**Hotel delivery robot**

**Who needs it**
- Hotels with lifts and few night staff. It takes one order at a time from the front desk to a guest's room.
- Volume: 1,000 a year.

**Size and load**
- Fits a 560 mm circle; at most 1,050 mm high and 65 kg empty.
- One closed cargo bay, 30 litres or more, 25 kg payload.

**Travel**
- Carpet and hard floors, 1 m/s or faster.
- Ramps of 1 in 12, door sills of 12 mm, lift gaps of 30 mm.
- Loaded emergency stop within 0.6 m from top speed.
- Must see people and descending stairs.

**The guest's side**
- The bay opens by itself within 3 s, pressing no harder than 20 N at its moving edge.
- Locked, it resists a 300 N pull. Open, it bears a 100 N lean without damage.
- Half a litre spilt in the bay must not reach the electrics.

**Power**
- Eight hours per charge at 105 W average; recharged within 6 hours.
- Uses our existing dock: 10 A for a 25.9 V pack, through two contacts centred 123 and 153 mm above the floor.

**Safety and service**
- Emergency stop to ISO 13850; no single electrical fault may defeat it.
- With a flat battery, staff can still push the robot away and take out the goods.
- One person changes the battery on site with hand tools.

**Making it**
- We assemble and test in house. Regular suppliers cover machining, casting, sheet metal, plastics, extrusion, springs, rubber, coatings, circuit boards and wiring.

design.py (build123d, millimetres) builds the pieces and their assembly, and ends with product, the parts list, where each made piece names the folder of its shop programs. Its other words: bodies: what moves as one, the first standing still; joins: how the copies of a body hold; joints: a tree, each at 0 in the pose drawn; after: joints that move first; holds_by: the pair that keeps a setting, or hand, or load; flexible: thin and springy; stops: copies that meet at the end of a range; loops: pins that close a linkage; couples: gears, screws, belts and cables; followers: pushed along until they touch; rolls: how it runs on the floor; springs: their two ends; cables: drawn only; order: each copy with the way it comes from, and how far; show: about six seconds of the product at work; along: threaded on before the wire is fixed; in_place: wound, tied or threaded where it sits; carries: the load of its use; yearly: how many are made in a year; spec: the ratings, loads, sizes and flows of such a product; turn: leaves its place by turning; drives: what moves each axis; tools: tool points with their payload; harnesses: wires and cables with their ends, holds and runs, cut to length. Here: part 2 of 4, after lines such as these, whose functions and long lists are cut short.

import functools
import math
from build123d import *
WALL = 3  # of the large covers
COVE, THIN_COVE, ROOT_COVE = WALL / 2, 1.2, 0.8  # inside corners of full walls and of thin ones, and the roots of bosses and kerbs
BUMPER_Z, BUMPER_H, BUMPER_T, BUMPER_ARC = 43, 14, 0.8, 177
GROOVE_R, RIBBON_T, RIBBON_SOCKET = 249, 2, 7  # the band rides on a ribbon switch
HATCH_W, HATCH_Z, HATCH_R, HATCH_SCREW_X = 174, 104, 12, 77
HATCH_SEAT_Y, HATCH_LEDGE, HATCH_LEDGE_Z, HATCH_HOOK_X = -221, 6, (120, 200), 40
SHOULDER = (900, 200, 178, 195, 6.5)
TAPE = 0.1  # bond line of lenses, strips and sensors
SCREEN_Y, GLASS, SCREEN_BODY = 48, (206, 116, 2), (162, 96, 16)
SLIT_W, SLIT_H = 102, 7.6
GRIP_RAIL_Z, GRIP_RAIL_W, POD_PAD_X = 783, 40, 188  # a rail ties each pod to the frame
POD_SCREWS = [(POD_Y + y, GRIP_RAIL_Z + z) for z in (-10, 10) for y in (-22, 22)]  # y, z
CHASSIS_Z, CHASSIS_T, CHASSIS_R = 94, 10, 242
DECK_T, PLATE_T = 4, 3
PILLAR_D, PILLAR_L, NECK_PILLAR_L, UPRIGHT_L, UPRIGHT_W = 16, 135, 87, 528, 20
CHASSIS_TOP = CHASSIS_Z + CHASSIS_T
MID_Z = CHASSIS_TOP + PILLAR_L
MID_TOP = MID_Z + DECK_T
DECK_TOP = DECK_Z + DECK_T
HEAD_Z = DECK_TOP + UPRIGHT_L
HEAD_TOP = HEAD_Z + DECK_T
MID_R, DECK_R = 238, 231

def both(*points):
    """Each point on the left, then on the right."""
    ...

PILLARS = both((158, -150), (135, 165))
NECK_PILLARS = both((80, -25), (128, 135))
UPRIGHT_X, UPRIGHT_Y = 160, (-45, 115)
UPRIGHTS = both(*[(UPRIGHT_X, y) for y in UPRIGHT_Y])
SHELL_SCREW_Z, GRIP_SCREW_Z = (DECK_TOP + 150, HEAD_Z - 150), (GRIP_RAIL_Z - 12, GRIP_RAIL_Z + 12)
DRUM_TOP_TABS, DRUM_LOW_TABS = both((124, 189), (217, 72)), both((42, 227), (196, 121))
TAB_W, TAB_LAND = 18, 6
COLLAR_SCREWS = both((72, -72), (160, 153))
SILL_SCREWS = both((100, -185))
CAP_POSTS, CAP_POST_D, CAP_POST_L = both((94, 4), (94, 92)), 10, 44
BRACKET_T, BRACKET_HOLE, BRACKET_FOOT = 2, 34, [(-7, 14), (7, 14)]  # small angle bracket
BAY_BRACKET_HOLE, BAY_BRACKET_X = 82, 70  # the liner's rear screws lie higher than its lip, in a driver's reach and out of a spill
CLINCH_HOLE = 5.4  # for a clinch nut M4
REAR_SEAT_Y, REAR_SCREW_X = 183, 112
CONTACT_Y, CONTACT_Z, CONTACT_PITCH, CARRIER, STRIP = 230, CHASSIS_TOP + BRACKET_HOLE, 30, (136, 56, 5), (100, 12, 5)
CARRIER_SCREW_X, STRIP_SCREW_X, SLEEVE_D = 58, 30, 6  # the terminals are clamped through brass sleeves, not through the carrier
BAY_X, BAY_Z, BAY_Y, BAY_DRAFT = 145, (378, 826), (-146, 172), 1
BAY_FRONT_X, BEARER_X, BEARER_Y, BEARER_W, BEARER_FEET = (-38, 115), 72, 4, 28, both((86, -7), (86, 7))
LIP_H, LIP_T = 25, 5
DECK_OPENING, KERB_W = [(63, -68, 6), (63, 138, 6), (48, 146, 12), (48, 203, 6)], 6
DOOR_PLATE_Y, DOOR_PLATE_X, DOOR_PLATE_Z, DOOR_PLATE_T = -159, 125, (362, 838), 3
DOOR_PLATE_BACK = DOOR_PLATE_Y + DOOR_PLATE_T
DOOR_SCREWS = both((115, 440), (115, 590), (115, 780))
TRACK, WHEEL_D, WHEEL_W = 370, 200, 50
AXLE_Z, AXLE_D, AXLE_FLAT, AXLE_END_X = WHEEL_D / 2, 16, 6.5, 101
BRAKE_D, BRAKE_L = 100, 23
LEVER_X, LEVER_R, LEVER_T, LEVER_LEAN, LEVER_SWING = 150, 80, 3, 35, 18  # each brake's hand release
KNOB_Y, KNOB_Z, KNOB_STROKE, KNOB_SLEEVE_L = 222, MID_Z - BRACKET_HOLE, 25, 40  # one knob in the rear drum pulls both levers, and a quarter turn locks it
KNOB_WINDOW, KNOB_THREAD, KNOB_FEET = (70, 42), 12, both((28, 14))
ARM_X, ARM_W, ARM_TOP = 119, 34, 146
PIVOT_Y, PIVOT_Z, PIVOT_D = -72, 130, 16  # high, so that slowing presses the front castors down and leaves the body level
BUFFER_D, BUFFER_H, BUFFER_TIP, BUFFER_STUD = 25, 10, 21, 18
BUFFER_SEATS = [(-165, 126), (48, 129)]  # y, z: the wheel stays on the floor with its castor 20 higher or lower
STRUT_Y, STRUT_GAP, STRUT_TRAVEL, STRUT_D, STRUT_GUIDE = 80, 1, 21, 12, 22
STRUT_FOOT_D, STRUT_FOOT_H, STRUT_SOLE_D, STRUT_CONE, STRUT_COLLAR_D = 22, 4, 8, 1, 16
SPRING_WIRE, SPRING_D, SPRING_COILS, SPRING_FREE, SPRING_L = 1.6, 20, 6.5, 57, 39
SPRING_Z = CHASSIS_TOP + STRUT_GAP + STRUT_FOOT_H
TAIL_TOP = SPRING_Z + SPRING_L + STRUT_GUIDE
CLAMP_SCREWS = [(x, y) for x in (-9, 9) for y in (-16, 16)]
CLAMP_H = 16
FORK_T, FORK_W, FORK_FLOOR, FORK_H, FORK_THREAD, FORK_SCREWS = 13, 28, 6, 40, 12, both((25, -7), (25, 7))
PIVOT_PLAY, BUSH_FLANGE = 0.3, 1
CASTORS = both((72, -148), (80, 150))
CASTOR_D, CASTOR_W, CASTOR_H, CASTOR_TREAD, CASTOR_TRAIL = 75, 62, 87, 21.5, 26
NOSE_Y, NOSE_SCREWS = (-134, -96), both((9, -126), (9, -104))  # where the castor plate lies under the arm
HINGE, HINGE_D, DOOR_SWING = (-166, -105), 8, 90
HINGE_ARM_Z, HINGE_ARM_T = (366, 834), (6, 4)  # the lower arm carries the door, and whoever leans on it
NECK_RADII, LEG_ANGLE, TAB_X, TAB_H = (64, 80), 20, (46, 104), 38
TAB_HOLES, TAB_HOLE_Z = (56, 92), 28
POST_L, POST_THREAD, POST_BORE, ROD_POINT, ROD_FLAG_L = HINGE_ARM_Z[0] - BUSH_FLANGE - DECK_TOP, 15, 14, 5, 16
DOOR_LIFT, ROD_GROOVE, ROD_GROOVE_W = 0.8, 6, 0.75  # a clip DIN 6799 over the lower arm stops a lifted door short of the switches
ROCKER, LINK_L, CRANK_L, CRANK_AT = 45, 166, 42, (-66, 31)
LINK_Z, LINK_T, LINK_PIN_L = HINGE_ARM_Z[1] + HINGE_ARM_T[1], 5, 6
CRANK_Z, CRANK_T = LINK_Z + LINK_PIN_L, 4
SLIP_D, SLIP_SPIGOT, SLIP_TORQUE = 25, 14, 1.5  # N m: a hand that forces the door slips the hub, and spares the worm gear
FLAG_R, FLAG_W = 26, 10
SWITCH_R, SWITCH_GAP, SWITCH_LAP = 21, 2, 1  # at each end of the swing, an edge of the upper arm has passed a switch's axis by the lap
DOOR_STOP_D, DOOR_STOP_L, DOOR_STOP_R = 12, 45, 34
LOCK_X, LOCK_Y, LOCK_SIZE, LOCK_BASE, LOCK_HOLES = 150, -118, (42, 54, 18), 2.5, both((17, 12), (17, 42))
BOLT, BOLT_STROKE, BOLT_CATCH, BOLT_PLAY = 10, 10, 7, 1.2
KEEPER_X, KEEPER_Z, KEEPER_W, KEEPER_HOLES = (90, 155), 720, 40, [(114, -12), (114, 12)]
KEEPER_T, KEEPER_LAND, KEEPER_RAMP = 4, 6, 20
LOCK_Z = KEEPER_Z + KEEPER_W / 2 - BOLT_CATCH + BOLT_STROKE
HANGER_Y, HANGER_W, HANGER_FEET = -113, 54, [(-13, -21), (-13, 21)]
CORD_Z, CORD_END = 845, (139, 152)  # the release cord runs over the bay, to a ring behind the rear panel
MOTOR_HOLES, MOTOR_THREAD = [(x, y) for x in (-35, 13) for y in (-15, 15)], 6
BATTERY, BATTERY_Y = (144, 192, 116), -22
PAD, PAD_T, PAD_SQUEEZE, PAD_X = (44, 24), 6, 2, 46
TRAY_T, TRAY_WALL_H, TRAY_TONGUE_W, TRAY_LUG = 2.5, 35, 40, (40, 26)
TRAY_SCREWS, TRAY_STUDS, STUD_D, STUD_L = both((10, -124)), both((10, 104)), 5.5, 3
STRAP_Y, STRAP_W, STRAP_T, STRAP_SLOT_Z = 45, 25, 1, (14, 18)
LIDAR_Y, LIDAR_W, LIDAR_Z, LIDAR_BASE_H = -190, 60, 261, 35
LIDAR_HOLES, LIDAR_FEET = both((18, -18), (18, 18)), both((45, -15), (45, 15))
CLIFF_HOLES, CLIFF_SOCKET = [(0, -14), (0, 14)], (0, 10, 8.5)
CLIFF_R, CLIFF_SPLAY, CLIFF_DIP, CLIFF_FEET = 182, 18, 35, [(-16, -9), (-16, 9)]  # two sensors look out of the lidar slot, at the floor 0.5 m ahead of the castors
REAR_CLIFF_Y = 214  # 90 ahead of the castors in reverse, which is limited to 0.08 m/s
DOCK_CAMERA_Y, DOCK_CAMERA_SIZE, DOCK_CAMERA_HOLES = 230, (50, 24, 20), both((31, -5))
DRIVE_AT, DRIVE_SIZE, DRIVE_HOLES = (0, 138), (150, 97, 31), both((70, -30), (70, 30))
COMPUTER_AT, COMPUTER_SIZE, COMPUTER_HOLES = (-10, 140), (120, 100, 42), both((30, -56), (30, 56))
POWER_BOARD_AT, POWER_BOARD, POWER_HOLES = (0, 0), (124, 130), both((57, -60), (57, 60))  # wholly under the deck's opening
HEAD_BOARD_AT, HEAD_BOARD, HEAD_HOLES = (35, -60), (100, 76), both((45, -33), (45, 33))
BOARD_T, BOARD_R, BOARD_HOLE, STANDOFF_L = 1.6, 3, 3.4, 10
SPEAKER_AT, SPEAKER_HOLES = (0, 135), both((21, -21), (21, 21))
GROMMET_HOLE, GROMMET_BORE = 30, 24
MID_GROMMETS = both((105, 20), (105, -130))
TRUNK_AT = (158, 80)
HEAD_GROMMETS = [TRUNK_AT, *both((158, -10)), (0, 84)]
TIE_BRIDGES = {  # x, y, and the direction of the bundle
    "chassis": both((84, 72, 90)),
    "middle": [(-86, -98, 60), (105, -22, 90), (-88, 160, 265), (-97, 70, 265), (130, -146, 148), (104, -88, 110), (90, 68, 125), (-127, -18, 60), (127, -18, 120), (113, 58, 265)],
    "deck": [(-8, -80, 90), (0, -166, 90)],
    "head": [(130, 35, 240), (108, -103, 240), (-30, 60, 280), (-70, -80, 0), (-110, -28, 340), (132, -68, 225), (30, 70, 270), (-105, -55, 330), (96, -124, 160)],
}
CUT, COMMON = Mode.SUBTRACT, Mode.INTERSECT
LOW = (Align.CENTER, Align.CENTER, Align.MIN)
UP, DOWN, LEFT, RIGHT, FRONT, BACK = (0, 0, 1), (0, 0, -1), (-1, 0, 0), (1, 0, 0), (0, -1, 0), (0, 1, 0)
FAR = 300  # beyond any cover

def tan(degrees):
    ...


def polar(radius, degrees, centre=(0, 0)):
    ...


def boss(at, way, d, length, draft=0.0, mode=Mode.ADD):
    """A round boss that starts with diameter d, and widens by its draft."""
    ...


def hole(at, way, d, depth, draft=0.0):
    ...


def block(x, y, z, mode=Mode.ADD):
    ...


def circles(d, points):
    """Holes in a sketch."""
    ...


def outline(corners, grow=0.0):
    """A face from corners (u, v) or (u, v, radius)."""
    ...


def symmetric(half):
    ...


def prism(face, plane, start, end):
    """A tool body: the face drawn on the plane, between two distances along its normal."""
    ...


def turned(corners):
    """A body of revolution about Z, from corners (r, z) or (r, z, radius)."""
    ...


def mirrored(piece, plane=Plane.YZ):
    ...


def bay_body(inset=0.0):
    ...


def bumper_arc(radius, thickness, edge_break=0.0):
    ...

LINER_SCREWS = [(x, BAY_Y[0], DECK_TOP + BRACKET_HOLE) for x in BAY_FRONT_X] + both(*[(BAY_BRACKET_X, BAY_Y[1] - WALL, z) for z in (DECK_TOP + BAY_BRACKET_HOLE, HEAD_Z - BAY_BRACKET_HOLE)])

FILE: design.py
def make_cargo_liner():
    """A tub of 38 litres. Its flange is notched, so that it draws out past the open door and frees the screws of shells, cap and door gear."""
    x, low, high = BAY_X + 5, BAY_Z[0] - 4, BAY_Z[1] + 4
    flange = [(-x, low, 20), (-58, low, 8), (-47, low - 12, 5), (x, low - 12, 10), (x, high + 9, 10), (-45, high + 9, 3), (-45, high, 3), (-x, high, 20)]
    with BuildPart() as part:
        add(bay_body())
        extrude(Plane.XZ.offset(-BAY_Y[0]) * outline(flange), amount=-WALL)
        fillet(part.faces().filter_by(lambda face: face.inner_wires())[0].inner_wires()[0].edges(), COVE)
        add(bay_body(WALL), mode=CUT)
        for at in LINER_SCREWS:
            hole(at, BACK, 5, WALL)
    return part.part


def make_cargo_lip():
    """Cemented into the liner's mouth, it keeps in a rolling bottle and 1.9 litres of a spill. Drawn flat: its y is the height above the floor."""
    with BuildPart() as part:
        with BuildSketch():
            with Locations((0, sum(BAY_Z) / 2)):
                RectangleRounded(2 * BAY_X, BAY_Z[1] - BAY_Z[0], 26)
            offset(amount=-WALL - (WALL + LIP_T) * tan(BAY_DRAFT))
            Rectangle(2 * BAY_X, 2 * (BAY_Z[0] + WALL + LIP_H), mode=COMMON)
        extrude(amount=LIP_T)
    return part.part


# ---------------------------------------------------------------- places on the frame
TURN, FLIP = Rot(0, 0, 180), Rot(180, 0, 0)
TRAY_AT, PAD_FITTED = Pos(0, BATTERY_Y, CHASSIS_TOP), PAD_T - PAD_SQUEEZE
BATTERY_Z = CHASSIS_TOP + TRAY_T + PAD_FITTED
KNOB_BRACKET_AT = Pos(0, KNOB_Y, MID_Z) * FLIP
CHASSIS_BRACKETS = [Pos(*at) * TURN for at in both((CARRIER_SCREW_X, CONTACT_Y, CHASSIS_TOP))]
MID_BRACKETS = [Pos(*at) for at in both((HATCH_SCREW_X, HATCH_SEAT_Y, MID_TOP))]
DECK_BRACKETS = [*[Pos(x, BAY_Y[0] + WALL, DECK_TOP) for x in BAY_FRONT_X], *[Pos(*at) * TURN for at in both((REAR_SCREW_X, REAR_SEAT_Y, DECK_TOP))]]
HEAD_BRACKETS = [Pos(*at) * FLIP for at in both((REAR_SCREW_X, REAR_SEAT_Y, HEAD_Z))] + [Pos(*CORD_END, HEAD_Z) * FLIP]
LOW_BAY_BRACKETS = [Pos(*at) * TURN for at in both((BAY_BRACKET_X, BAY_Y[1] + BRACKET_T, DECK_TOP))]
HIGH_BAY_BRACKETS = [Pos(*at) * FLIP for at in both((BAY_BRACKET_X, BAY_Y[1] + BRACKET_T, HEAD_Z))]
PIVOTS = both((ARM_X, PIVOT_Y))
CLIFF_PLACES = [Rot(0, 0, side * CLIFF_SPLAY - 90) * Pos(CLIFF_R, 0) for side in (-1, 1)]
REAR_CLIFF = Plane((0, REAR_CLIFF_Y, CHASSIS_Z), x_dir=BACK, z_dir=DOWN).location
MOTOR_AT = Plane((*CRANK_AT, HEAD_TOP), x_dir=FRONT, z_dir=DOWN).location
LEG_W, OPEN_LEG = NECK_RADII[1] - NECK_RADII[0], LEG_ANGLE - DOOR_SWING
PROXIMITY_SWITCHES = [polar(FLAG_W / 2 - SWITCH_LAP, 180, polar(SWITCH_R, 90, HINGE)), polar(LEG_W / 2 - SWITCH_LAP, OPEN_LEG - 90, polar(SWITCH_R, OPEN_LEG, HINGE))]
DOOR_STOP = polar((LEG_W + DOOR_STOP_D) / 2, OPEN_LEG - 90, polar(DOOR_STOP_R, OPEN_LEG, HINGE))
HANGER_AT = (LOCK_X - PLATE_T, HANGER_Y)


def around(centres, pattern):
    return [(x + u, y + v) for x, y in centres for u, v in pattern]


def feet(brackets, holes=BRACKET_FOOT):
    return [tuple((place * Pos(*at)).position)[:2] for place in brackets for at in holes]


def tabs(half):
    """The front half's, then the rear half's."""
    return [(x, side * y) for side in (-1, 1) for x, y in half]


def crank_angle(door):
    """Where the crank stands when the door is open by so many degrees."""
    x, y = polar(ROCKER, LEG_ANGLE - door, HINGE)
    far = math.dist((x, y), CRANK_AT)
    return math.degrees(math.atan2(y - CRANK_AT[1], x - CRANK_AT[0]) + math.acos((far**2 + CRANK_L**2 - LINK_L**2) / (2 * far * CRANK_L)))


CRANK_SHUT, CRANK_SWING = crank_angle(0), crank_angle(0) - crank_angle(DOOR_SWING)
CRANK_PIN, DOOR_PIN = polar(CRANK_L, CRANK_SHUT, CRANK_AT), polar(ROCKER, LEG_ANGLE, HINGE)
LINK_ANGLE = math.degrees(math.atan2(DOOR_PIN[1] - CRANK_PIN[1], DOOR_PIN[0] - CRANK_PIN[0]))
FORK_HOLES = around(PIVOTS, FORK_SCREWS)
BEARER_SCREWS = around([(0, BEARER_Y)], BEARER_FEET)
DRIVE_SCREWS = around([DRIVE_AT], DRIVE_HOLES)
CLIFF_SCREWS, DOCK_CAMERA_SCREWS = feet(CLIFF_PLACES, CLIFF_FEET), around([(0, DOCK_CAMERA_Y)], DOCK_CAMERA_HOLES)
LIDAR_SCREWS = around([(0, LIDAR_Y)], LIDAR_FEET)
COMPUTER_SCREWS = around([COMPUTER_AT], COMPUTER_HOLES)
POWER_POSTS, HEAD_POSTS = around([POWER_BOARD_AT], POWER_HOLES), around([HEAD_BOARD_AT], HEAD_HOLES)
SPEAKER_SCREWS = around([SPEAKER_AT], SPEAKER_HOLES)
MOTOR_SCREWS = [tuple((MOTOR_AT * Pos(*at)).position)[:2] for at in MOTOR_HOLES]
HINGE_SCREWS = [(HINGE[0] + x, z) for z in (HINGE_ARM_Z[0] + TAB_HOLE_Z, LINK_Z - TAB_HOLE_Z) for x in TAB_HOLES]
FLAG_SCREWS = [HINGE, polar(ROD_FLAG_L, 0, HINGE)]
KEEPER_SCREWS, HANGER_SCREWS = around([(0, KEEPER_Z)], KEEPER_HOLES), around([HANGER_AT], HANGER_FEET)


# ---------------------------------------------------------------- frame
PITCH = {3: 0.5, 4: 0.7, 5: 0.8, 6: 1, 8: 1.25, 10: 1.5}
TAP_DRILL = {3: 2.5, 4: 3.3, 5: 4.2, 6: 5, 8: 6.8, 10: 8.5}
TAP_DEPTH, TAP_RUNOUT = {4: 10, 6: 16, 8: 20}, 4


def tapped(at, way, d, depth=None):
    """A blind tapped hole, with the point of its drill."""
    depth = depth or TAP_DEPTH[d]
    core, deep = TAP_DRILL[d] / 2, depth + TAP_RUNOUT
    add(Plane(at, z_dir=way) * turned([(0, 0), (d / 2, 0), (d / 2, depth), (core, depth), (core, deep), (0, deep + core / tan(59))]), mode=CUT)


def tie_bridges(plate):
    """Two slots, with a bridge between them for a cable tie."""
    with Locations(*[Pos(x, y) * Rot(0, 0, angle) for x, y, angle in TIE_BRIDGES[plate]]):
        with GridLocations(0, 16 if plate == "chassis" else 9, 1, 2):
            SlotOverall(*((14, 9) if plate == "chassis" else (8, 4)), mode=CUT)


def tab_notches(half):
    """The rim steps back where the drum's tabs thicken."""
    with Locations(*tabs([(x, y + TAB_LAND + 30) for x, y in half])):
        RectangleRounded(TAB_W + 8, 60, 3, mode=CUT)


def folded(path, thickness, width):
    """A strip bent along a path of points (u, z) on the middle of its thickness, with an inside radius of one thickness."""
    with BuildPart() as part:
        with BuildSketch(Plane.XZ):
            with BuildLine():
                FilletPolyline(*path, radius=1.5 * thickness)
            trace(line_width=thickness)
        extrude(amount=width / 2, both=True)
    return part.part


def make_chassis():
    with BuildPart() as part:
        with BuildSketch() as sketch:
            Circle(CHASSIS_R)
            inner, end, brake, arm = TRACK / 2 - WHEEL_W / 2 - 5, WHEEL_D / 2 + 10, BRAKE_D / 2 + 9, ARM_X - ARM_W / 2 - 5
            castor = [(140, -end), (140, -150), (108, -150), (102, -184), (84, -200), (60, -200), (42, -184), (42, -160), (53, -146), (53, -128)]
            front, back = PIVOT_Y - FORK_W / 2 - 2, PIVOT_Y + FORK_W / 2
            seat = [(arm, front), (inner, front), (inner, back), (arm, back)]  # of the pivot bracket
            well = [(FAR, -end), *castor, *seat, (arm, -42), (72, -42), (72, 35), (133, 35), (133, brake), (inner, brake), (inner, end), (FAR, end)]
            for side in (-1, 1):
                add(outline([(side * x, y) for x, y in well]), mode=CUT)
            fillet(sketch.vertices(), 6)
            circles(9, PILLARS)
            circles(6.6, FORK_HOLES)
            circles(10, CASTORS[2:])
            circles(12, tabs(DRUM_TOP_TABS[:2]))  # for the driver, on its way to the drum's upper screws
            circles(6, feet([TRAY_AT], TRAY_SCREWS))
            circles(4, feet(CHASSIS_BRACKETS) + feet([TRAY_AT], TRAY_STUDS) + DRIVE_SCREWS + tabs(DRUM_LOW_TABS))
            circles(3, feet([REAR_CLIFF], CLIFF_HOLES))
            tab_notches(DRUM_LOW_TABS)
            tie_bridges("chassis")
        extrude(amount=CHASSIS_T)
    return part.part


def make_middle_deck():
    with BuildPart() as part:
        with BuildSketch():
            Circle(MID_R)
            circles(9, PILLARS + NECK_PILLARS)
            circles(3, DOCK_CAMERA_SCREWS)
            circles(GROMMET_HOLE, MID_GROMMETS)
            circles(4.2, POWER_POSTS)
            circles(4, feet(MID_BRACKETS) + feet([KNOB_BRACKET_AT], KNOB_FEET) + LIDAR_SCREWS + COMPUTER_SCREWS + tabs(DRUM_TOP_TABS))
            with Locations((0, LIDAR_Y)):  # the lidar comes out downward, and through the hatch
                RectangleRounded(LIDAR_W + 10, LIDAR_W + 4, 3, mode=CUT)
            tab_notches(DRUM_TOP_TABS)
            tie_bridges("middle")
        extrude(amount=DECK_T)
    return part.part


def make_body_deck():
    with BuildPart() as part:
        with BuildSketch():
            Circle(DECK_R)
            circles(9, [*NECK_PILLARS, HINGE])
            circles(6.6, [*UPRIGHTS, DOOR_STOP])
            circles(GROMMET_HOLE, [TRUNK_AT])
            circles(5.5, COLLAR_SCREWS)
            circles(4.5, SILL_SCREWS)
            circles(4, feet(DECK_BRACKETS + LOW_BAY_BRACKETS) + BEARER_SCREWS + CLIFF_SCREWS)
            add(outline(symmetric(DECK_OPENING)), mode=CUT)  # power board and computer come out here
            with Locations(*[at * Pos(13.5, -5 * side) for at, side in zip(CLIFF_PLACES, (-1, 1))]):
                RectangleRounded(35, 52, 4, mode=CUT)
            tie_bridges("deck")
        extrude(amount=DECK_T)
    return part.part


def make_deck_kerb():
    """Closed-cell foam round the deck's opening and tie slots: what drips past the lip stays off the electrics."""
    rim = symmetric([(17, -87, 3), (17, DECK_OPENING[0][1], 9), *DECK_OPENING])
    with BuildPart() as part:
        extrude(outline(rim, KERB_W) - outline(rim), amount=PAD_T)
    return part.part


def make_top_plate():
    with BuildPart() as part:
        with BuildSketch():
            half, front, rear = 184, -154, REAR_SEAT_Y - 1
            x, y = HANGER_AT[0] - PLATE_T - 1, HANGER_Y + HANGER_W / 2 + 2  # the lock goes down past this corner
            back = symmetric([(half, rear, 58), (94, rear, 6), (84, SHOULDER[3] - WALL - 1, 6)])  # its tongue backs the rear panel when the stop button is struck
            add(outline([(x, front, 6), (x, y, 2), (half, y, 6), *back, (-half, front, 26)]))
            circles(6.6, [*UPRIGHTS, DOOR_STOP])
            circles(GROMMET_HOLE, HEAD_GROMMETS)
            circles(14, [CRANK_AT, DOOR_PIN])
            circles(SPEAKER_CUT, [SPEAKER_AT])
            circles(HINGE_D + 0.1, [HINGE])
            circles(8, PROXIMITY_SWITCHES)  # M8 x 1
            circles(4.5, MOTOR_SCREWS + CAP_POSTS)
            circles(4.2, HEAD_POSTS)
            circles(4, feet(HEAD_BRACKETS + HIGH_BAY_BRACKETS) + HANGER_SCREWS + FLAG_SCREWS[1:])
            circles(3, SPEAKER_SCREWS)
            tie_bridges("head")
        extrude(amount=DECK_T)
    return part.part


def pillar(d, length, thread):
    with BuildPart() as part:
        Cylinder(d / 2, length, align=LOW)
        chamfer(part.edges().filter_by(GeomType.CIRCLE), 0.5)
        tapped((0, 0, 0), UP, thread)
        tapped((0, 0, length), DOWN, thread)
    return part.part


def make_pillar():
    return pillar(PILLAR_D, PILLAR_L, 8)


def make_neck_pillar():
    return pillar(PILLAR_D, NECK_PILLAR_L, 8)


def make_cap_post():
    return pillar(CAP_POST_D, CAP_POST_L, 4)


def upright_section():
    """20 x 20, waisted between two flat faces, with a screw port."""
    half = UPRIGHT_W / 2
    side = [(half, half, 1), (half - 3, half, 1), (half - 3, 5, 2), (3 - half, 5, 2), (3 - half, half, 1), (-half, half, 1)]
    with BuildSketch() as sketch:
        add(outline([*side, *[(-x, -y, r) for x, y, r in side]]))
        circles(TAP_DRILL[6], [(0, 0)])
    return sketch.sketch.face()


def make_upright():
    with BuildPart() as part:
        extrude(upright_section(), amount=UPRIGHT_L)
        hole((0, 0, 0), UP, 6, TAP_DEPTH[6])
        hole((0, 0, UPRIGHT_L), DOWN, 6, TAP_DEPTH[6])
        for z in SHELL_SCREW_Z:
            hole((-UPRIGHT_W / 2, 0, z - DECK_TOP), RIGHT, 5.2, UPRIGHT_W)
        for z in GRIP_SCREW_Z:
            hole((-UPRIGHT_W / 2, 0, z - DECK_TOP), RIGHT, 4, UPRIGHT_W)
    return part.part


def angle_bracket(height, width=27, over=7, d=CLINCH_HOLE, foot_holes=BRACKET_FOOT):
    """Its upright leg faces -y and, as a rule, takes a clinch nut."""
    with BuildPart() as part:
        add(folded([(22, BRACKET_T / 2), (BRACKET_T / 2, BRACKET_T / 2), (BRACKET_T / 2, height + over)], BRACKET_T, width), rotation=(0, 0, 90))
        hole((0, 0, height), BACK, d, BRACKET_T)
        for x, y in foot_holes:
            hole((x, y, 0), UP, 4.8, BRACKET_T)
    return part.part


def make_angle_bracket():
    return angle_bracket(BRACKET_HOLE)


def make_bay_bracket():
    return angle_bracket(BAY_BRACKET_HOLE)


def make_knob_bracket():
    """It hangs under the middle deck, and closes the knob's window from behind."""
    return angle_bracket(BRACKET_HOLE, KNOB_WINDOW[0] + 6, KNOB_WINDOW[1] / 2 + 3, KNOB_THREAD + 0.4, KNOB_FEET)


def hat(half, height, width, foot_holes, top_holes=(), top_d=3.4):
    """A bridge of sheet, given by its inside, on two feet."""
    t = BRACKET_T
    with BuildPart() as part:
        add(folded(symmetric([(foot_holes[1][0] + 8, t / 2), (half + t / 2, t / 2), (half + t / 2, height + t / 2)]), t, width))
        for x, y in foot_holes:
            hole((x, y, 0), UP, 5.5, t)
        for x, y in top_holes:
            hole((x, y, height), UP, top_d, t)
    return part.part


def make_lidar_bracket():
    return hat(LIDAR_W / 2, LIDAR_Z - MID_Z, 50, LIDAR_FEET, LIDAR_HOLES)


TRAY_SIDE, TRAY_END = BATTERY[0] / 2 + STRAP_T + 0.5, BATTERY[1] / 2 + PAD_FITTED  # its inside


def make_battery_tray():
    """The pack is strapped into it on the bench. It slides in through the hatch: its fork goes under two studs, and two screws hold its tongue."""
    t, half = TRAY_T, TRAY_TONGUE_W / 2
    (x, y), slot = TRAY_STUDS[1], STUD_D / 2 + 0.3
    fork = [(half, y + 6, 1), (x + slot + 2, y + 6, 1), (x + slot, y + 3.5, 1), (x + slot, y - 4, 2.5), (x - slot, y - 4, 2.5), (x - slot, y + 3.5, 1), (x - slot - 2, y + 6, 1)]
    floor = [(half, TRAY_SCREWS[1][1] - 10, 6), (half, t - TRAY_END, 1.5), (TRAY_SIDE - t, t - TRAY_END, 1.5), (TRAY_SIDE - t, TRAY_END - t, 1.5), (half, TRAY_END - t, 1.5), *fork]
    with BuildPart() as part:
        with BuildSketch():
            add(outline(symmetric(floor)))
            circles(7, TRAY_SCREWS)
        extrude(amount=t)
        with Locations(*both((PAD_X, 0))):
            add(folded(symmetric([(TRAY_END + t / 2, TRAY_WALL_H), (TRAY_END + t / 2, t / 2)]), t, PAD[0]), rotation=(0, 0, 90))
        for y in (-STRAP_Y, STRAP_Y):
            add(Pos(0, y) * folded(symmetric([(TRAY_SIDE + t / 2, TRAY_LUG[1]), (TRAY_SIDE + t / 2, t / 2)]), t, TRAY_LUG[0]))
        with BuildSketch(Plane.YZ):
            with Locations(*both((STRAP_Y, sum(STRAP_SLOT_Z) / 2))):
                SlotCenterToCenter(STRAP_W, STRAP_SLOT_Z[1] - STRAP_SLOT_Z[0])
        extrude(amount=FAR, both=True, mode=CUT)
    return part.part


GRIP_RAIL_Y = sum(UPRIGHT_Y) / 2


def make_grip_rail():
    """It spans two uprights; the pod's screws go through it and the shell."""
    reach = UPRIGHT_Y[1] - GRIP_RAIL_Y
    foot_holes, pod_holes = both(*[(reach, z - GRIP_RAIL_Z) for z in GRIP_SCREW_Z]), [(y - GRIP_RAIL_Y, z - GRIP_RAIL_Z) for y, z in POD_SCREWS]
    return hat(reach - 14, POD_PAD_X - BRACKET_T - UPRIGHT_X - UPRIGHT_W / 2, GRIP_RAIL_W, foot_holes, pod_holes, 5)


CLIFF_SEAT = Pos(0, 0, BRACKET_T / 2) * Rot(0, 90 + CLIFF_DIP, 0) * Pos(-11.5, 0, BRACKET_T / 2)


def make_cliff_bracket():
    """Its foot lies under the body deck, and its leg leans forward through it."""
    t = BRACKET_T
    with BuildPart() as part:
        add(folded([(CLIFF_FEET[0][0] - 8, t / 2), (0, t / 2), polar(20.5, 90 - CLIFF_DIP, (0, t / 2))], t, 38))
        for x, y in CLIFF_FEET:
            hole((x, y, 0), UP, 4.8, t)
        for at in CLIFF_HOLES:
            hole((CLIFF_SEAT * Pos(*at)).position, -Plane(CLIFF_SEAT).z_dir, 3, t)
    return part.part


def make_floor_bearer():
    """It carries the cargo liner's floor."""
    floor = BAY_Z[0] + (BEARER_Y - BEARER_W / 2 - BAY_Y[0]) * tan(BAY_DRAFT)
    return hat(BEARER_X, floor - DECK_TOP - BRACKET_T, BEARER_W, BEARER_FEET)


def make_battery_pad():
    with BuildPart() as part:
        with BuildSketch():
            RectangleRounded(*PAD, 3)
        extrude(amount=PAD_T)
    return part.part


STRIP_SCREWS = both(*[(STRIP_SCREW_X, side * CONTACT_PITCH / 2) for side in (-1, 1)])


def make_contact_carrier():
    with BuildPart() as part:
        with BuildSketch():
            RectangleRounded(*CARRIER[:2], 6)
            circles(4.8, both((CARRIER_SCREW_X, 0)))
            circles(SLEEVE_D + 0.2, STRIP_SCREWS)
        extrude(amount=CARRIER[2])
    return part.part


def make_charging_strip():
    with BuildPart() as part:
        with BuildSketch():
            SlotOverall(*STRIP[:2])
            circles(4, both((STRIP_SCREW_X, 0)))
        extrude(amount=STRIP[2])
    return part.part


# ---------------------------------------------------------------- suspension
ARM_BOSS_R, BUSH_OD = 16, PIVOT_D + 2
ARM_BELLY = AXLE_Z + 0.5 - PIVOT_Z
ARM_BUFFERS = around([(-PIVOT_Y, -PIVOT_Z)], BUFFER_SEATS)
ARM_SCREWS = {ARM_BELLY: around([(0, -PIVOT_Y)], CLAMP_SCREWS), CHASSIS_TOP - PIVOT_Z: around([(0, -PIVOT_Y)], NOSE_SCREWS)}
ARM_STRUT, BUFFER_THREAD = (STRUT_Y - PIVOT_Y, SPRING_Z + SPRING_L - PIVOT_Z), BUFFER_STUD + 2
FORK_X, FORK_BORE = ARM_W / 2 + BUSH_FLANGE + PIVOT_PLAY, PIVOT_D + 0.05
CLIP_X, CLIP_GROOVE, CLIP_GROOVE_W = FORK_X + FORK_T + PIVOT_PLAY, 12, 1.35  # for DIN 6799
PIN_END = CLIP_X + 4.4
STRUT_GROOVE, STRUT_GROOVE_W, STRUT_PLAY, STRUT_END = 9, 1.15, 0.15, SPRING_L + STRUT_GUIDE + 6  # for DIN 6799
STRUT_CENTRE = 2.2  # depth of its centre hole
CLAMP_L, CLAMP_SLOT = 48, AXLE_D + 1


def arm_profile():
    """Seen along the pivot, which is the origin: a beam arched over the bracket's floor, with a raised tail for the strut."""
    axle, r, (strut, seat) = -PIVOT_Y, ARM_BOSS_R, ARM_STRUT
    (nose, front), (step, rear) = ((y + side * (BUFFER_D + 1) / 2, z) for (y, z), side in zip(ARM_BUFFERS, (-1, 1)))
    top, plate, tail, (toe, heel) = ARM_TOP - PIVOT_Z, CHASSIS_TOP - PIVOT_Z, TAIL_TOP - PIVOT_Z, (y - PIVOT_Y for y in NOSE_Y)
    with BuildSketch() as sketch:
        add(outline([(nose, top, 4), (nose, front), (nose + 32, front, 7), (toe, plate, 2), (heel, plate, 2), (heel + 4, -r, 7), (axle - 46, -r, 10), (axle - 26, ARM_BELLY, 2),
                     (axle + 26, ARM_BELLY, 2), (step - 33, rear, 7), (step, rear), (step, seat, 7), (strut + 13, seat, 2), (strut + 13, tail, 4), (step - 14, tail, 4), (step - 38, top, 10)]))
        circles(AXLE_D, [(axle, AXLE_Z - PIVOT_Z)])
    return sketch.sketch.face()


def make_swing_arm():
    """A rocker: it shares its load between the drive wheel behind the pivot and the castor ahead of it."""
    with BuildPart() as part:
        extrude(Plane.YZ * arm_profile(), amount=ARM_W / 2, both=True)
        hole((-ARM_W / 2, 0, 0), RIGHT, BUSH_OD, ARM_W)
        chamfer([e for e in part.edges().filter_by(GeomType.CIRCLE) if e.is_closed], 0.5)
        for z, points in ARM_SCREWS.items():
            for x, y in points:
                tapped((x, y, z), UP, 6)
        for y, z in ARM_BUFFERS:
            tapped((0, y, z), UP, 6, BUFFER_THREAD)
        hole((0, *ARM_STRUT), UP, STRUT_D, STRUT_GUIDE)
        hole((0, *ARM_STRUT), UP, STRUT_D + 1, 0.5, -45)
    return part.part


def make_strut_plunger():
    """From the spring's seat: a coned foot, a collar that guides the spring and ends the stroke, and a stem whose clip holds the preload."""
    foot, collar, stem, groove, clip = STRUT_FOOT_D / 2, STRUT_COLLAR_D / 2, (STRUT_D - STRUT_PLAY) / 2, STRUT_GROOVE / 2, SPRING_L + STRUT_GUIDE
    return turned([(0, -STRUT_FOOT_H), (STRUT_SOLE_D / 2, -STRUT_FOOT_H), (foot, STRUT_CONE - STRUT_FOOT_H), (foot, 0), (collar, 0), (collar, SPRING_L - STRUT_TRAVEL), (stem, SPRING_L - STRUT_TRAVEL),
                   (stem, clip), (groove, clip), (groove, clip + STRUT_GROOVE_W), (stem, clip + STRUT_GROOVE_W), (stem, STRUT_END - 1), (stem - 1, STRUT_END),
                   (STRUT_CENTRE * tan(30), STRUT_END), (0, STRUT_END - STRUT_CENTRE)])


def make_strut_spring():
    return washer(SPRING_D, SPRING_D - 2 * SPRING_WIRE, SPRING_L)


def make_castor_plate():
    """It reaches in from the right arm to its castor, and is turned over for the left."""
    (x, y), (front, back), half = CASTORS[1], NOSE_Y, ARM_W / 2
    with BuildPart() as part:
        with BuildSketch():
            add(outline([(ARM_X + half, back, 3), (ARM_X - half, back, 6), (x - 15, y + 11, 15), (x - 15, y - 15, 14), (x + 10, y - 15, 15), (ARM_X - 7, front, 10), (ARM_X + half, front, 3)]))
            circles(10, [(x, y)])
            circles(6.6, around([(ARM_X, 0)], NOSE_SCREWS))
        extrude(amount=CHASSIS_T)
    return part.part


def make_axle_cap():
    """Its floor bears on the axle's flat, and its cheeks stay 1 clear of the arm. Its screws are tightened to 5 N m: more bends the cap and crushes the hollow axle."""
    with BuildPart() as part:
        Box(ARM_W, CLAMP_L, CLAMP_H, align=LOW)
        with Locations((0, 0, CLAMP_H + 0.5 - AXLE_FLAT)):
            Box(ARM_W, CLAMP_SLOT, CLAMP_H, align=LOW, mode=CUT)
        for x, y in CLAMP_SCREWS:
            hole((x, y, 0), UP, 6.6, CLAMP_H)
    return part.part


def make_pivot_bracket():
    """A fork that stands on the chassis, with a cheek at each side of the arm. The pin goes in from +x."""
    half, height = FORK_X + FORK_T, PIVOT_Z - CHASSIS_TOP
    with BuildPart() as part:
        Box(2 * half, FORK_W, FORK_H, align=LOW)
        with Locations((0, 0, FORK_FLOOR)):
            Box(2 * FORK_X, FORK_W, FORK_H, align=LOW, mode=CUT)
        hole((half, 0, height), LEFT, FORK_BORE, 2 * half)
        hole((half, 0, height), LEFT, FORK_BORE + 1, 0.5, -45)
        for x, y in FORK_SCREWS:
            tapped((x, y, 0), UP, 6, FORK_THREAD)
    return part.part

def make_pivot_pin():
    r, groove = PIVOT_D / 2, CLIP_GROOVE / 2
    end = [(r, CLIP_X), (groove, CLIP_X), (groove, CLIP_X + CLIP_GROOVE_W), (r, CLIP_X + CLIP_GROOVE_W), (r, PIN_END - 1), (r - 1, PIN_END), (0, PIN_END)]
    return turned([*end, *[(radius, -z) for radius, z in reversed(end)]])


def washer(outer, inner, thickness):
    with BuildPart() as part:
        with BuildSketch():
            Circle(outer / 2)
            Circle(inner / 2, mode=CUT)
        extrude(amount=thickness)
    return part.part


# ---------------------------------------------------------------- door gear
def hinge_arm(t):
    """A gooseneck that reaches round the edge of the side shell. The origin lies on the hinge."""
    face, middle = DOOR_PLATE_BACK - HINGE[1], sum(NECK_RADII) / 2
    with BuildPart() as part:
        with BuildSketch():
            Circle(11)
            SlotCenterPoint(polar(middle / 2, LEG_ANGLE), polar(middle, LEG_ANGLE), LEG_W)
            SlotCenterPoint((0, FLAG_R / 2), (0, FLAG_R), FLAG_W)
            SlotArc(Edge.make_circle(middle, start_angle=-24, end_angle=LEG_ANGLE), LEG_W + 1)
            add(outline([(TAB_X[0], face + 2 * t), (TAB_X[1], face + 2 * t), (TAB_X[1], face + 4.5 * t, 4), (middle, face + 28), (TAB_X[0] + 14, face + 22)]))
            circles(HINGE_D + 2, [(0, 0)])
        extrude(amount=t)
        with Locations((sum(TAB_X) / 2, face)):
            add(folded([(2 * t + 1, t / 2), (t / 2, t / 2), (t / 2, TAB_H)], t, TAB_X[1] - TAB_X[0]), rotation=(0, 0, 90))
        for x in TAB_HOLES:
            hole((x, face, TAB_HOLE_Z), BACK, 4.8, t)
    return part.part


def make_lower_hinge_arm():
    return hinge_arm(HINGE_ARM_T[0])


def make_upper_hinge_arm():
    t = HINGE_ARM_T[1]
    with BuildPart() as part:
        add(mirrored(hinge_arm(t), Plane.XY.offset(t / 2)))
        hole((*polar(ROCKER, LEG_ANGLE), 0), UP, 4, t)
    return part.part


def make_hinge_post():
    bore, core = HINGE_D / 2 + 0.05, TAP_DRILL[HINGE_D] / 2
    with BuildPart() as part:
        Cylinder(PILLAR_D / 2, POST_L, align=LOW)
        chamfer(part.edges().filter_by(GeomType.CIRCLE), 0.5)
        hole((0, 0, 0), UP, 2 * core, POST_L)
        hole((0, 0, 0), UP, HINGE_D, POST_THREAD)
        add(turned([(0, POST_L), (bore, POST_L), (bore, POST_L - POST_BORE), (0, POST_L - POST_BORE - bore / tan(59))]), mode=CUT)
    return part.part


ROD_Z = DECK_TOP + POST_L - POST_BORE + 1
ROD_L = HEAD_TOP - ROD_Z
ROD_TIP = 3
ROD_GROOVE_Z = HINGE_ARM_Z[0] + HINGE_ARM_T[0] + DOOR_LIFT - ROD_Z


def make_hinge_rod():
    """It is dropped in from above: its point gathers the two bushes and finds the post, and it hangs from its flag."""
    r = HINGE_D / 2
    with BuildPart() as part:
        add(turned([(0, 0), (ROD_TIP / 2, 0), (r, ROD_POINT), (r, ROD_L - 0.5), (r - 0.5, ROD_L), (0, ROD_L)]))
        add(Pos(0, 0, ROD_GROOVE_Z) * washer(2 * HINGE_D, ROD_GROOVE, ROD_GROOVE_W), mode=CUT)
        tapped((0, 0, ROD_L), DOWN, 4)
    return part.part


def make_rod_flag():
    with BuildPart() as part:
        with BuildSketch():
            SlotCenterPoint((ROD_FLAG_L / 2, 0), (0, 0), 14)
            circles(4.5, [(0, 0), (ROD_FLAG_L, 0)])
        extrude(amount=BRACKET_T)
    return part.part


def make_door_stop():
    return pillar(DOOR_STOP_D, DOOR_STOP_L, 6)


def make_door_crank():
    """It lies between the linings of the slip hub."""
    hub, end = SLIP_D / 2, 7
    touch = math.degrees(math.acos((hub - end) / CRANK_L))
    with BuildPart() as part:
        with BuildSketch():
            Circle(hub)
            with Locations((CRANK_L, 0)):
                Circle(end)
            add(outline([polar(hub, touch), polar(hub, -touch), polar(end, -touch, (CRANK_L, 0)), polar(end, touch, (CRANK_L, 0))]))
            circles(SLIP_SPIGOT, [(0, 0)])
            circles(4, [(CRANK_L, 0)])
        extrude(amount=CRANK_T)
    return part.part


def make_door_link():
    with BuildPart() as part:
        with BuildSketch():
            SlotCenterPoint((LINK_L / 2, 0), (0, 0), 14)
            circles(5.1, [(0, 0), (LINK_L, 0)])
        extrude(amount=LINK_T)
    return part.part


def make_door_plate():
    """The door's inner skin, drawn flat: its y is the height above the floor."""
    with BuildPart() as part:
        with BuildSketch():
            with Locations((0, sum(DOOR_PLATE_Z) / 2)):
                RectangleRounded(2 * DOOR_PLATE_X, DOOR_PLATE_Z[1] - DOOR_PLATE_Z[0], 6)
            circles(4.5, DOOR_SCREWS)
            circles(CLINCH_HOLE, HINGE_SCREWS + KEEPER_SCREWS)
        extrude(amount=DOOR_PLATE_T)
    return part.part


def make_keeper():
    """Its foot lies on the door plate, with y downward. Ramp and land keep the bolt up, and its switch open, from 22 mm ajar until it drops into the notch."""
    t, top, floor = KEEPER_T, -KEEPER_W / 2, BOLT_STROKE - KEEPER_W / 2
    hook = LOCK_Y + BOLT / 2 + BOLT_PLAY - DOOR_PLATE_BACK
    mouth, tip = hook - BOLT - 6, hook + KEEPER_LAND + BOLT_STROKE / tan(KEEPER_RAMP)
    with BuildPart() as part:
        add(folded([(KEEPER_X[0], t / 2), (KEEPER_X[1] + t / 2, t / 2), (KEEPER_X[1] + t / 2, tip)], t, KEEPER_W))
        for cut in ([(top, mouth), (floor, mouth, 1.5), (floor, hook, 1.5), (top, hook)], [(top, hook + KEEPER_LAND), (floor, tip), (top, tip)]):
            add(prism(outline(cut), Plane.YZ, KEEPER_X[1], KEEPER_X[1] + t), mode=CUT)
        for x, y in KEEPER_HOLES:
            hole((x, y, 0), UP, 5, t)
    return part.part


def make_lock_hanger():
    """It hangs from the top plate; the holes of its foot leave 0.75 each way to set the lock."""
    t, drop = PLATE_T, LOCK_Z - HEAD_TOP
    with BuildPart() as part:
        add(folded([(HANGER_FEET[0][0] - 9, t / 2), (t / 2, t / 2), (t / 2, drop)], t, HANGER_W))
        for x, y in HANGER_FEET:
            hole((x, y, 0), UP, 5.5, t)
        for u, v in LOCK_HOLES:
            hole((0, LOCK_Y - HANGER_Y + u, drop + v), RIGHT, 3, t)
        hole((0, LOCK_Y - HANGER_Y, CORD_Z - HEAD_TOP), RIGHT, HINGE_D + 2, t)
    return part.part


# ---------------------------------------------------------------- boards
def bare_board(size, holes):
    with BuildPart() as part:
        with BuildSketch():
            RectangleRounded(*size, BOARD_R)
            circles(BOARD_HOLE, holes)
        extrude(amount=BOARD_T)
    return part.part


def make_power_board():
    return bare_board(POWER_BOARD, POWER_HOLES)


def make_head_board():
    return bare_board(HEAD_BOARD, HEAD_HOLES)


# ---------------------------------------------------------------- bought units
STATOR_R, STACK, MAGNET_R, YOKE_T, RIM_R = 66, 26, 70, 4, 76  # hub motor
HUB_BEARINGS = (-24, 11)


def make_hub_stator():
    """A hollow axle with its flat, and a stack of 27 teeth on a spider. The wheel's outside is +z."""
    end = AXLE_END_X - TRACK / 2
    with BuildPart() as part:
        add(turned([(4, end), (AXLE_D / 2, end), (AXLE_D / 2, -28), (8.47, -28), (8.47, -13.9), (11, -13.9), (11, -2), (40, -2), (40, 2), (11, 2), (11, 10.9), (8.47, 10.9), (8.47, 21), (0, 21), (0, 0), (4, 0)]))
        block((-10, 10), (-10, -AXLE_FLAT), (end, end + ARM_W + 2), CUT)
        with BuildSketch():
            Circle(47)
            with PolarLocations(55, 27):
                Rectangle(18, 5)
            with PolarLocations(STATOR_R - 1.5, 27):
                Rectangle(2.4, 12.5)
            Circle(39, mode=CUT)
        extrude(amount=STACK / 2, both=True)
    return part.part


def make_hub_winding():
    with BuildPart() as part:
        with PolarLocations(55, 27):
            Box(14, 10, STACK + 7)
        with Locations((0, 0, -STACK / 2 - 3)):
            add(washer(98, 90, 2.5))
        with PolarLocations(55, 27):
            Box(18, 5, STACK, mode=CUT)
    return part.part


def make_hub_encoder():
    return washer(60, 40, 3)


def make_hub_rotor():
    """The cup, with ribs and the outer bearing's seat."""
    with BuildPart() as part:
        add(turned([(0, 25), (60, 25), (RIM_R, 21), (RIM_R, -19), (MAGNET_R, -19), (MAGNET_R, 18), (58, 22), (21, 22), (21, 11), (17.5, 11), (17.5, 21), (14, 21), (14, 22), (0, 22)]))
        add(make_hub_yoke(), mode=CUT)
        with Locations((0, 0, 20.5)):
            with PolarLocations(39, 6):
                Box(38, 3, 5)
    return part.part


def make_hub_yoke():
    """A steel ring, cast into the cup, that carries the flux from magnet to magnet."""
    with BuildPart() as part:
        Cylinder(MAGNET_R + YOKE_T, STACK)
        Cylinder(MAGNET_R, STACK, mode=CUT)
    return part.part


def make_hub_magnets():
    with BuildPart() as part:
        with BuildSketch():
            Circle(MAGNET_R)
            Circle(STATOR_R + 0.6, mode=CUT)
            with PolarLocations(STATOR_R, 30):
                Rectangle(5, 1, mode=CUT)
        extrude(amount=STACK / 2, both=True)
    return part.part


def make_hub_cover():
    with BuildPart() as part:
        add(turned([(9, -25), (60, -25), (68, -22), (RIM_R, -22), (RIM_R, -19), (66, -19), (58, -22), (21, -22), (21, -14), (17.5, -14), (17.5, -24), (9, -24)]))
        with Locations((0, 0, -23)):
            with PolarLocations(72.5, 6):
                Cylinder(3, 2)
    return part.part


LEVER_AT, CAM_R = LEVER_X - TRACK / 2, 40


def make_hub_brake():
    """Coil body, springs and armature, keyed to the axle, with a groove for the release cam and a stop for its cable's sheath."""
    r, back, face = BRAKE_D / 2, -WHEEL_W / 2 - BRAKE_L, -WHEEL_W / 2 - 3.2
    low, high = LEVER_AT - LEVER_T / 2 - 0.1, LEVER_AT + LEVER_T / 2 + 0.1
    with BuildPart() as part:
        add(turned([(AXLE_D / 2, back), (r, back, 1), (r, low), (CAM_R, low), (CAM_R, high), (r - 2, high), (r - 2, face), (AXLE_D / 2, face)]))
        block((-3, 3), (r - 2, LEVER_R + 5), (low - 4, low - 1))
        block((-3, 3), (LEVER_R - 5, LEVER_R + 5), (low - 4, high + 3))
        hole((-3, LEVER_R, LEVER_AT), RIGHT, 5, 6)
    return part.part


def make_hub_brake_lever():
    """A cam ring that lifts the armature when it is turned; the brake's springs turn it back. A microswitch on it opens the coil's lead, so the controller sees it."""
    with BuildPart() as part:
        with BuildSketch(Plane.XY.offset(LEVER_AT)):
            Circle(BRAKE_D / 2 - 2)
            SlotCenterPoint((0, LEVER_R - 17), (0, LEVER_R), 12)
            Circle(CAM_R + 0.1, mode=CUT)
            circles(5, [(0, LEVER_R)])
        extrude(amount=LEVER_T / 2, both=True)
    return part.part


def make_brake_knob_sleeve():
    """Its flange lies on z = 0, and both sheaths leave its far end."""
    r = KNOB_THREAD / 2
    return turned([(3.05, 3), (9, 3, 1), (9, 0), (r, 0), (r, -14), (r - 0.7, -14), (r - 0.7, -KNOB_SLEEVE_L), (0, -KNOB_SLEEVE_L), (0, 3 - KNOB_SLEEVE_L), (3.05, 3 - KNOB_SLEEVE_L)])


def make_brake_knob():
    return turned([(0, 3 - KNOB_SLEEVE_L), (3, 3 - KNOB_SLEEVE_L), (3, 4), (6, 4), (6, 16, 3), (15, 16, 2), (15, 24, 4), (0, 24)])


def make_hub_brake_disc():
    """The lining, which turns with the cover; drawn released."""
    return washer(BRAKE_D - 4, BRAKE_D - 32, 3)


def make_hub_bearing():
    """6003-2RS."""
    return turned([(8.5, 0), (11, 0), (11, 0.5), (15, 0.5), (15, 0), (17.5, 0), (17.5, 10), (15, 10), (15, 9.5), (11, 9.5), (11, 10), (8.5, 10)])


def make_tyre():
    half = WHEEL_W / 2
    return turned([(RIM_R, -21), (RIM_R + 6, -half), (WHEEL_D / 2, -half, 12), (WHEEL_D / 2, half, 12), (RIM_R + 6, half), (RIM_R, 21)])


CASTOR_AXLE = (CASTOR_TRAIL, 0, CASTOR_D / 2 - CASTOR_H)  # it trails toward +x
CASTOR_COLLAR, CASTOR_STEM = 3, 15


def make_castor_stem():
    with BuildPart() as part:
        Cylinder(5, CASTOR_STEM, align=LOW)
        chamfer(part.edges().sort_by(Axis.Z)[-1], 1)
        with BuildSketch():
            RegularPolygon(8, 6, major_radius=False)
        extrude(amount=-CASTOR_COLLAR)
        boss((0, 0, 0), DOWN, 10, CASTOR_COLLAR + 0.45 * CASTOR_D)
    return part.part


def make_castor_hood():
    gap = CASTOR_W - 2 * CASTOR_TREAD
    with BuildPart() as part:
        with BuildSketch(Plane.XZ):
            with Locations(CASTOR_AXLE[::2]):
                Circle(CASTOR_D / 2 + 3)
                Rectangle(3 * CASTOR_D, 3 * CASTOR_D, rotation=35, align=(Align.CENTER, Align.MAX), mode=CUT)
        extrude(amount=CASTOR_W / 2 - 0.5, both=True)
        fillet(part.edges().filter_by(GeomType.CIRCLE), 1.5)
        boss((0, 0, -CASTOR_COLLAR - 0.2), DOWN, gap + 3, CASTOR_D / 2)
        with Locations(Location(CASTOR_AXLE, (90, 0, 0))):
            Cylinder(0.3 * CASTOR_D, gap)
            with Locations((0, 0, (gap + CASTOR_TREAD) / 2), (0, 0, -(gap + CASTOR_TREAD) / 2)):
                Cylinder(CASTOR_D / 2 + 1, CASTOR_TREAD, mode=CUT)
            Cylinder(3, CASTOR_W - 8)
        hole((0, 0, 0), DOWN, 10.2, CASTOR_COLLAR + 0.45 * CASTOR_D + 0.2)
    return part.part


def make_castor_wheel(side):
    """The left (1) or the right (-1) wheel, in the castor's frame."""
    out, inner, r, end = CASTOR_W / 2, CASTOR_W / 2 - CASTOR_TREAD + 0.3, CASTOR_D / 2, CASTOR_W / 2 - 3.9
    profile = [(0, out), (9, out), (9, out - 1.5), (27, out - 1.5), (27, out), (r, out, 2.5), (r, inner, 2.5), (3.1, inner), (3.1, end), (0, end)]
    with BuildPart() as part:
        add(Plane(CASTOR_AXLE, z_dir=(0, side, 0)) * turned(profile))
    return part.part


def make_buffer():
    return turned([(0, -2), (BUFFER_D / 2 - 1, -2), (BUFFER_D / 2 - 1, 0), (BUFFER_D / 2, 0), (BUFFER_TIP / 2, -BUFFER_H, 1.5), (0, -BUFFER_H)])


def make_buffer_stud():
    return turned([(0, -2), (BUFFER_D / 2 - 1, -2), (BUFFER_D / 2 - 1, 0), (3, 0), (3, BUFFER_STUD - 0.6), (2.4, BUFFER_STUD), (0, BUFFER_STUD)])


def make_door_motor():
    with BuildPart() as part:
        block((-40, 18), (-20, 20), (-33, 0))
        fillet(part.edges().filter_by(Axis.Z), 3)
        boss((0, 0, 0), UP, 13, 1)
        boss((-40, 0, -16.5), LEFT, 31.5, 52)
        boss((-92, 0, -16.5), LEFT, 28, 12)  # Hall encoder
        hole((0, 0, 1), DOWN, 8.1, 31)
        for x, y in MOTOR_HOLES:
            hole((x, y, 0), DOWN, 4, MOTOR_THREAD)
    return part.part


def make_door_motor_shaft():
    with BuildPart() as part:
        boss((0, 0, -29.9), UP, 7.98, 44.9)
        block((-5, -3), (-5, 5), (3, 15), CUT)
    return part.part


SLIP_NUT_H, SLIP_TOP, SET_SCREW_Z = 9, 17, 12  # from the crank's underside


def make_slip_hub():
    """Hub, flange and upper lining, with a spigot that is threaded M14 x 1 below the crank."""
    r, spigot = SLIP_D / 2, SLIP_SPIGOT / 2
    with BuildPart() as part:
        add(turned([(4, -SLIP_NUT_H), (spigot, -SLIP_NUT_H), (spigot, 0), (spigot - 0.04, 0), (spigot - 0.04, CRANK_T), (r, CRANK_T), (r, SLIP_TOP, 0.5), (4, SLIP_TOP)]))
        hole((0, 0, SET_SCREW_Z), LEFT, 4, r)
    return part.part


def make_slip_hub_nut():
    """Lower lining, keyed washer, disc springs and the locking nut that sets them."""
    with BuildPart() as part:
        add(Pos(0, 0, -SLIP_NUT_H) * hexagon(19, SLIP_SPIGOT, SLIP_NUT_H))
        add(Pos(0, 0, -5) * washer(SLIP_D, SLIP_SPIGOT, 5))
    return part.part


BOLT_Z = 8  # over the lock's base
BOLT_HEAD = 7


def make_door_lock():
    """The base lies on z = 0, and the bolt comes out toward -y."""
    w, length, h = LOCK_SIZE
    guide = BOLT / 2 + 0.1
    with BuildPart() as part:
        block((-w / 2, w / 2), (0, length), (0, LOCK_BASE))
        block((8 - w / 2, w / 2 - 8), (0, length), (0, h))
        block((-guide, guide), (0, 2 * BOLT + BOLT_STROKE), (BOLT_Z - guide, BOLT_Z + guide), CUT)
        hole((0, 0, BOLT_Z), BACK, 4.2, length)
        for x, y in LOCK_HOLES:
            hole((x, y, 0), UP, 3.6, LOCK_BASE)
    return part.part


def make_lock_bolt():
    """Bevelled toward the door; the head of its tail ends its outward travel, and has an eye for the release cord."""
    half = BOLT / 2
    with BuildPart() as part:
        add(prism(outline([(half, -BOLT_STROKE), (half, 2 * BOLT), (-half, 2 * BOLT), (-half, -1), (half - 1, -BOLT_STROKE)]), Plane.XY, BOLT_Z - half, BOLT_Z + half))
        boss((0, 0, BOLT_Z), BACK, 4, LOCK_SIZE[1])
        boss((0, LOCK_SIZE[1], BOLT_Z), BACK, 8, BOLT_HEAD)
        hole((-4, LOCK_SIZE[1] + BOLT_HEAD - 3, BOLT_Z), RIGHT, 2.5, 8)
    return part.part


def make_battery():
    with BuildPart() as part:
        Box(*BATTERY, align=LOW)
        fillet(part.edges(), 4)
        with BuildSketch(Plane((0, -BATTERY[1] / 2, BATTERY[2] / 2))):  # pull handle
            RectangleRounded(72, 56, 12)
            RectangleRounded(64, 48, 8, mode=CUT)
        extrude(amount=-16)
    return part.part


def make_battery_strap():
    """Over the pack, out through a lug at each side and back onto itself: it is drawn tight on a pack of any height."""
    t, side, top = STRAP_T, BATTERY[0] / 2, BATTERY_Z - CHASSIS_TOP + BATTERY[2]
    lug, eye, over = TRAY_SIDE + TRAY_T, STRAP_SLOT_Z[1], TRAY_LUG[1] + 1
    with BuildPart() as part:
        with BuildSketch(Plane.XZ):
            add(outline(symmetric([(lug + t, eye - t, t), (lug + t, over), (side + 2 * t, over + 8), (side + 2 * t, top - 20), (side + t, top - 20), (side + t, top + t, 4 + t)])))
            add(outline(symmetric([(side, 0), (side, top, 4)])), mode=CUT)
            for way in (-1, 1):
                add(outline([(way * x, z) for x, z in ((side + t, eye), (lug, eye), (lug, over), (side + t, over + 8))]), mode=CUT)
        extrude(amount=STRAP_W / 2, both=True)
    return part.part


def make_servo_drive():
    with BuildPart() as part:
        Box(*DRIVE_SIZE[:2], 2, align=LOW)
        Box(DRIVE_SIZE[0] - 22, *DRIVE_SIZE[1:], align=LOW)
        for x, y in DRIVE_HOLES:
            hole((x, y, 0), UP, 4.5, 2)
    return part.part


def make_computer():
    w, d, h = COMPUTER_SIZE
    with BuildPart() as part:
        Box(w, d + 24, 2, align=LOW)
        Box(w, d, h, align=LOW)
        with Locations((0, 0, h)):
            with GridLocations(8, 0, 14, 1):
                Box(5, d, 12, mode=CUT)
        for x, y in COMPUTER_HOLES:
            hole((x, y, 0), UP, 4.5, 2)
    return part.part


def make_lidar_base():
    with BuildPart() as part:
        with BuildSketch():
            RectangleRounded(LIDAR_W, LIDAR_W, 8)
        extrude(amount=LIDAR_BASE_H)
        chamfer(part.edges().group_by(Axis.Z)[-1], 1)
        for x, y in LIDAR_HOLES:
            hole((x, y, 0), UP, 3, 6)
    return part.part


def make_lidar_head():
    return turned([(0, 0), (26, 0), (21, 3), (20, 21.5, 2), (0, 21.5)])


def make_cliff_sensor():
    """It looks along +z."""
    with BuildPart() as part:
        Box(18, 36, 2, align=LOW)
        Box(18, 20, 13, align=LOW)
        boss((0, 0, 0), UP, 12, 14)
        for x, y in CLIFF_HOLES:
            hole((x, y, 0), UP, 3.4, 2)
    return part.part


def make_docking_camera():
    """It looks along +y."""
    w, depth, h = DOCK_CAMERA_SIZE
    with BuildPart() as part:
        Box(w, depth, h, align=LOW)
        with Locations((0, DOCK_CAMERA_HOLES[0][1])):
            Box(w + 22, 12, 2, align=LOW)
        for x, y in DOCK_CAMERA_HOLES:
            hole((x, y, 0), UP, 3.4, 2)
        for at in both((8, depth / 2, h / 2)):
            boss(at, BACK, 10, 1)
    return part.part


def make_bumper_switch():
    """A ribbon that closes wherever the band is pressed; its socket goes through the drum."""
    with BuildPart() as part:
        add(bumper_arc(GROOVE_R + TAPE, RIBBON_T), rotation=(0, 0, 90 - BUMPER_ARC / 2))
        block((-3, 3), (GROOVE_R - RIBBON_SOCKET, GROOVE_R + 1), (BUMPER_H / 2 - 2.5, BUMPER_H / 2 + 2.5))
    return part.part


CAMERA_SOCKET = (0, -3, -7.5)


def make_depth_camera():
    with BuildPart() as part:
        with BuildSketch():
            RectangleRounded(SLIT_W + 4, 11, 2)
        extrude(amount=-10)
        with Locations(Plane(CAMERA_SOCKET, z_dir=(0, -1, -1))):
            Cylinder(SLIT_W, 10, align=LOW, mode=CUT)
    return part.part


def make_touch_screen():
    with BuildPart() as part:
        with BuildSketch():
            RectangleRounded(*GLASS[:2], 5)
        extrude(amount=GLASS[2])
        with BuildSketch():
            RectangleRounded(*SCREEN_BODY[:2], 4)
        extrude(amount=-SCREEN_BODY[2])
    return part.part


def make_microphone_array():
    with BuildPart() as part:
        extrude(outline(symmetric([(56, -9), (56, 9), (12, 9), (12, 61)])), amount=-3)
    return part.part


SPEAKER_W, SPEAKER_CUT, SPEAKER_TRAY, SPEAKER_SHEET = 52, 48, 18, 0.8
SPEAKER_MAGNET, SPEAKER_PLATE = (40, 20, 8), 3


def make_loudspeaker():
    """The pressed frame, with the magnet's plates and pole."""
    a, b, t = SPEAKER_CUT / 2 - 1.5, SPEAKER_CUT / 2 - 2, SPEAKER_SHEET
    with BuildPart() as part:
        add(turned([(0, -SPEAKER_TRAY), (b, -SPEAKER_TRAY), (a + 0.9, 0), (a + 0.9, t), (a, t), (b - 0.9, t - SPEAKER_TRAY), (0, t - SPEAKER_TRAY)]))
        with Locations((0, 0, -0.48 * SPEAKER_TRAY)):
            with PolarLocations((a + b) / 2, 4):
                Box(12, 0.42 * SPEAKER_CUT, SPEAKER_TRAY / 2, mode=CUT)
        with BuildSketch():
            with BuildSketch(mode=Mode.PRIVATE) as rounds:
                Circle(SPEAKER_W / 2)
                with Locations(*SPEAKER_HOLES):
                    Circle(3.4)
            make_hull(rounds.sketch.edges())
            Circle(a, mode=CUT)
            circles(3.4, SPEAKER_HOLES)
        extrude(amount=t)
        for z in (0, SPEAKER_PLATE + SPEAKER_MAGNET[2]):
            boss((0, 0, -SPEAKER_TRAY - z), DOWN, SPEAKER_MAGNET[0] - 2, SPEAKER_PLATE)
        boss((0, 0, -SPEAKER_TRAY), DOWN, SPEAKER_MAGNET[1] - 4, 2 * SPEAKER_PLATE + SPEAKER_MAGNET[2])
    return part.part


def make_speaker_magnet():
    with BuildPart() as part:
        add(Pos(0, 0, -SPEAKER_TRAY - SPEAKER_PLATE - SPEAKER_MAGNET[2]) * washer(*SPEAKER_MAGNET))
        chamfer(part.edges().filter_by(GeomType.CIRCLE), 0.5)
    return part.part
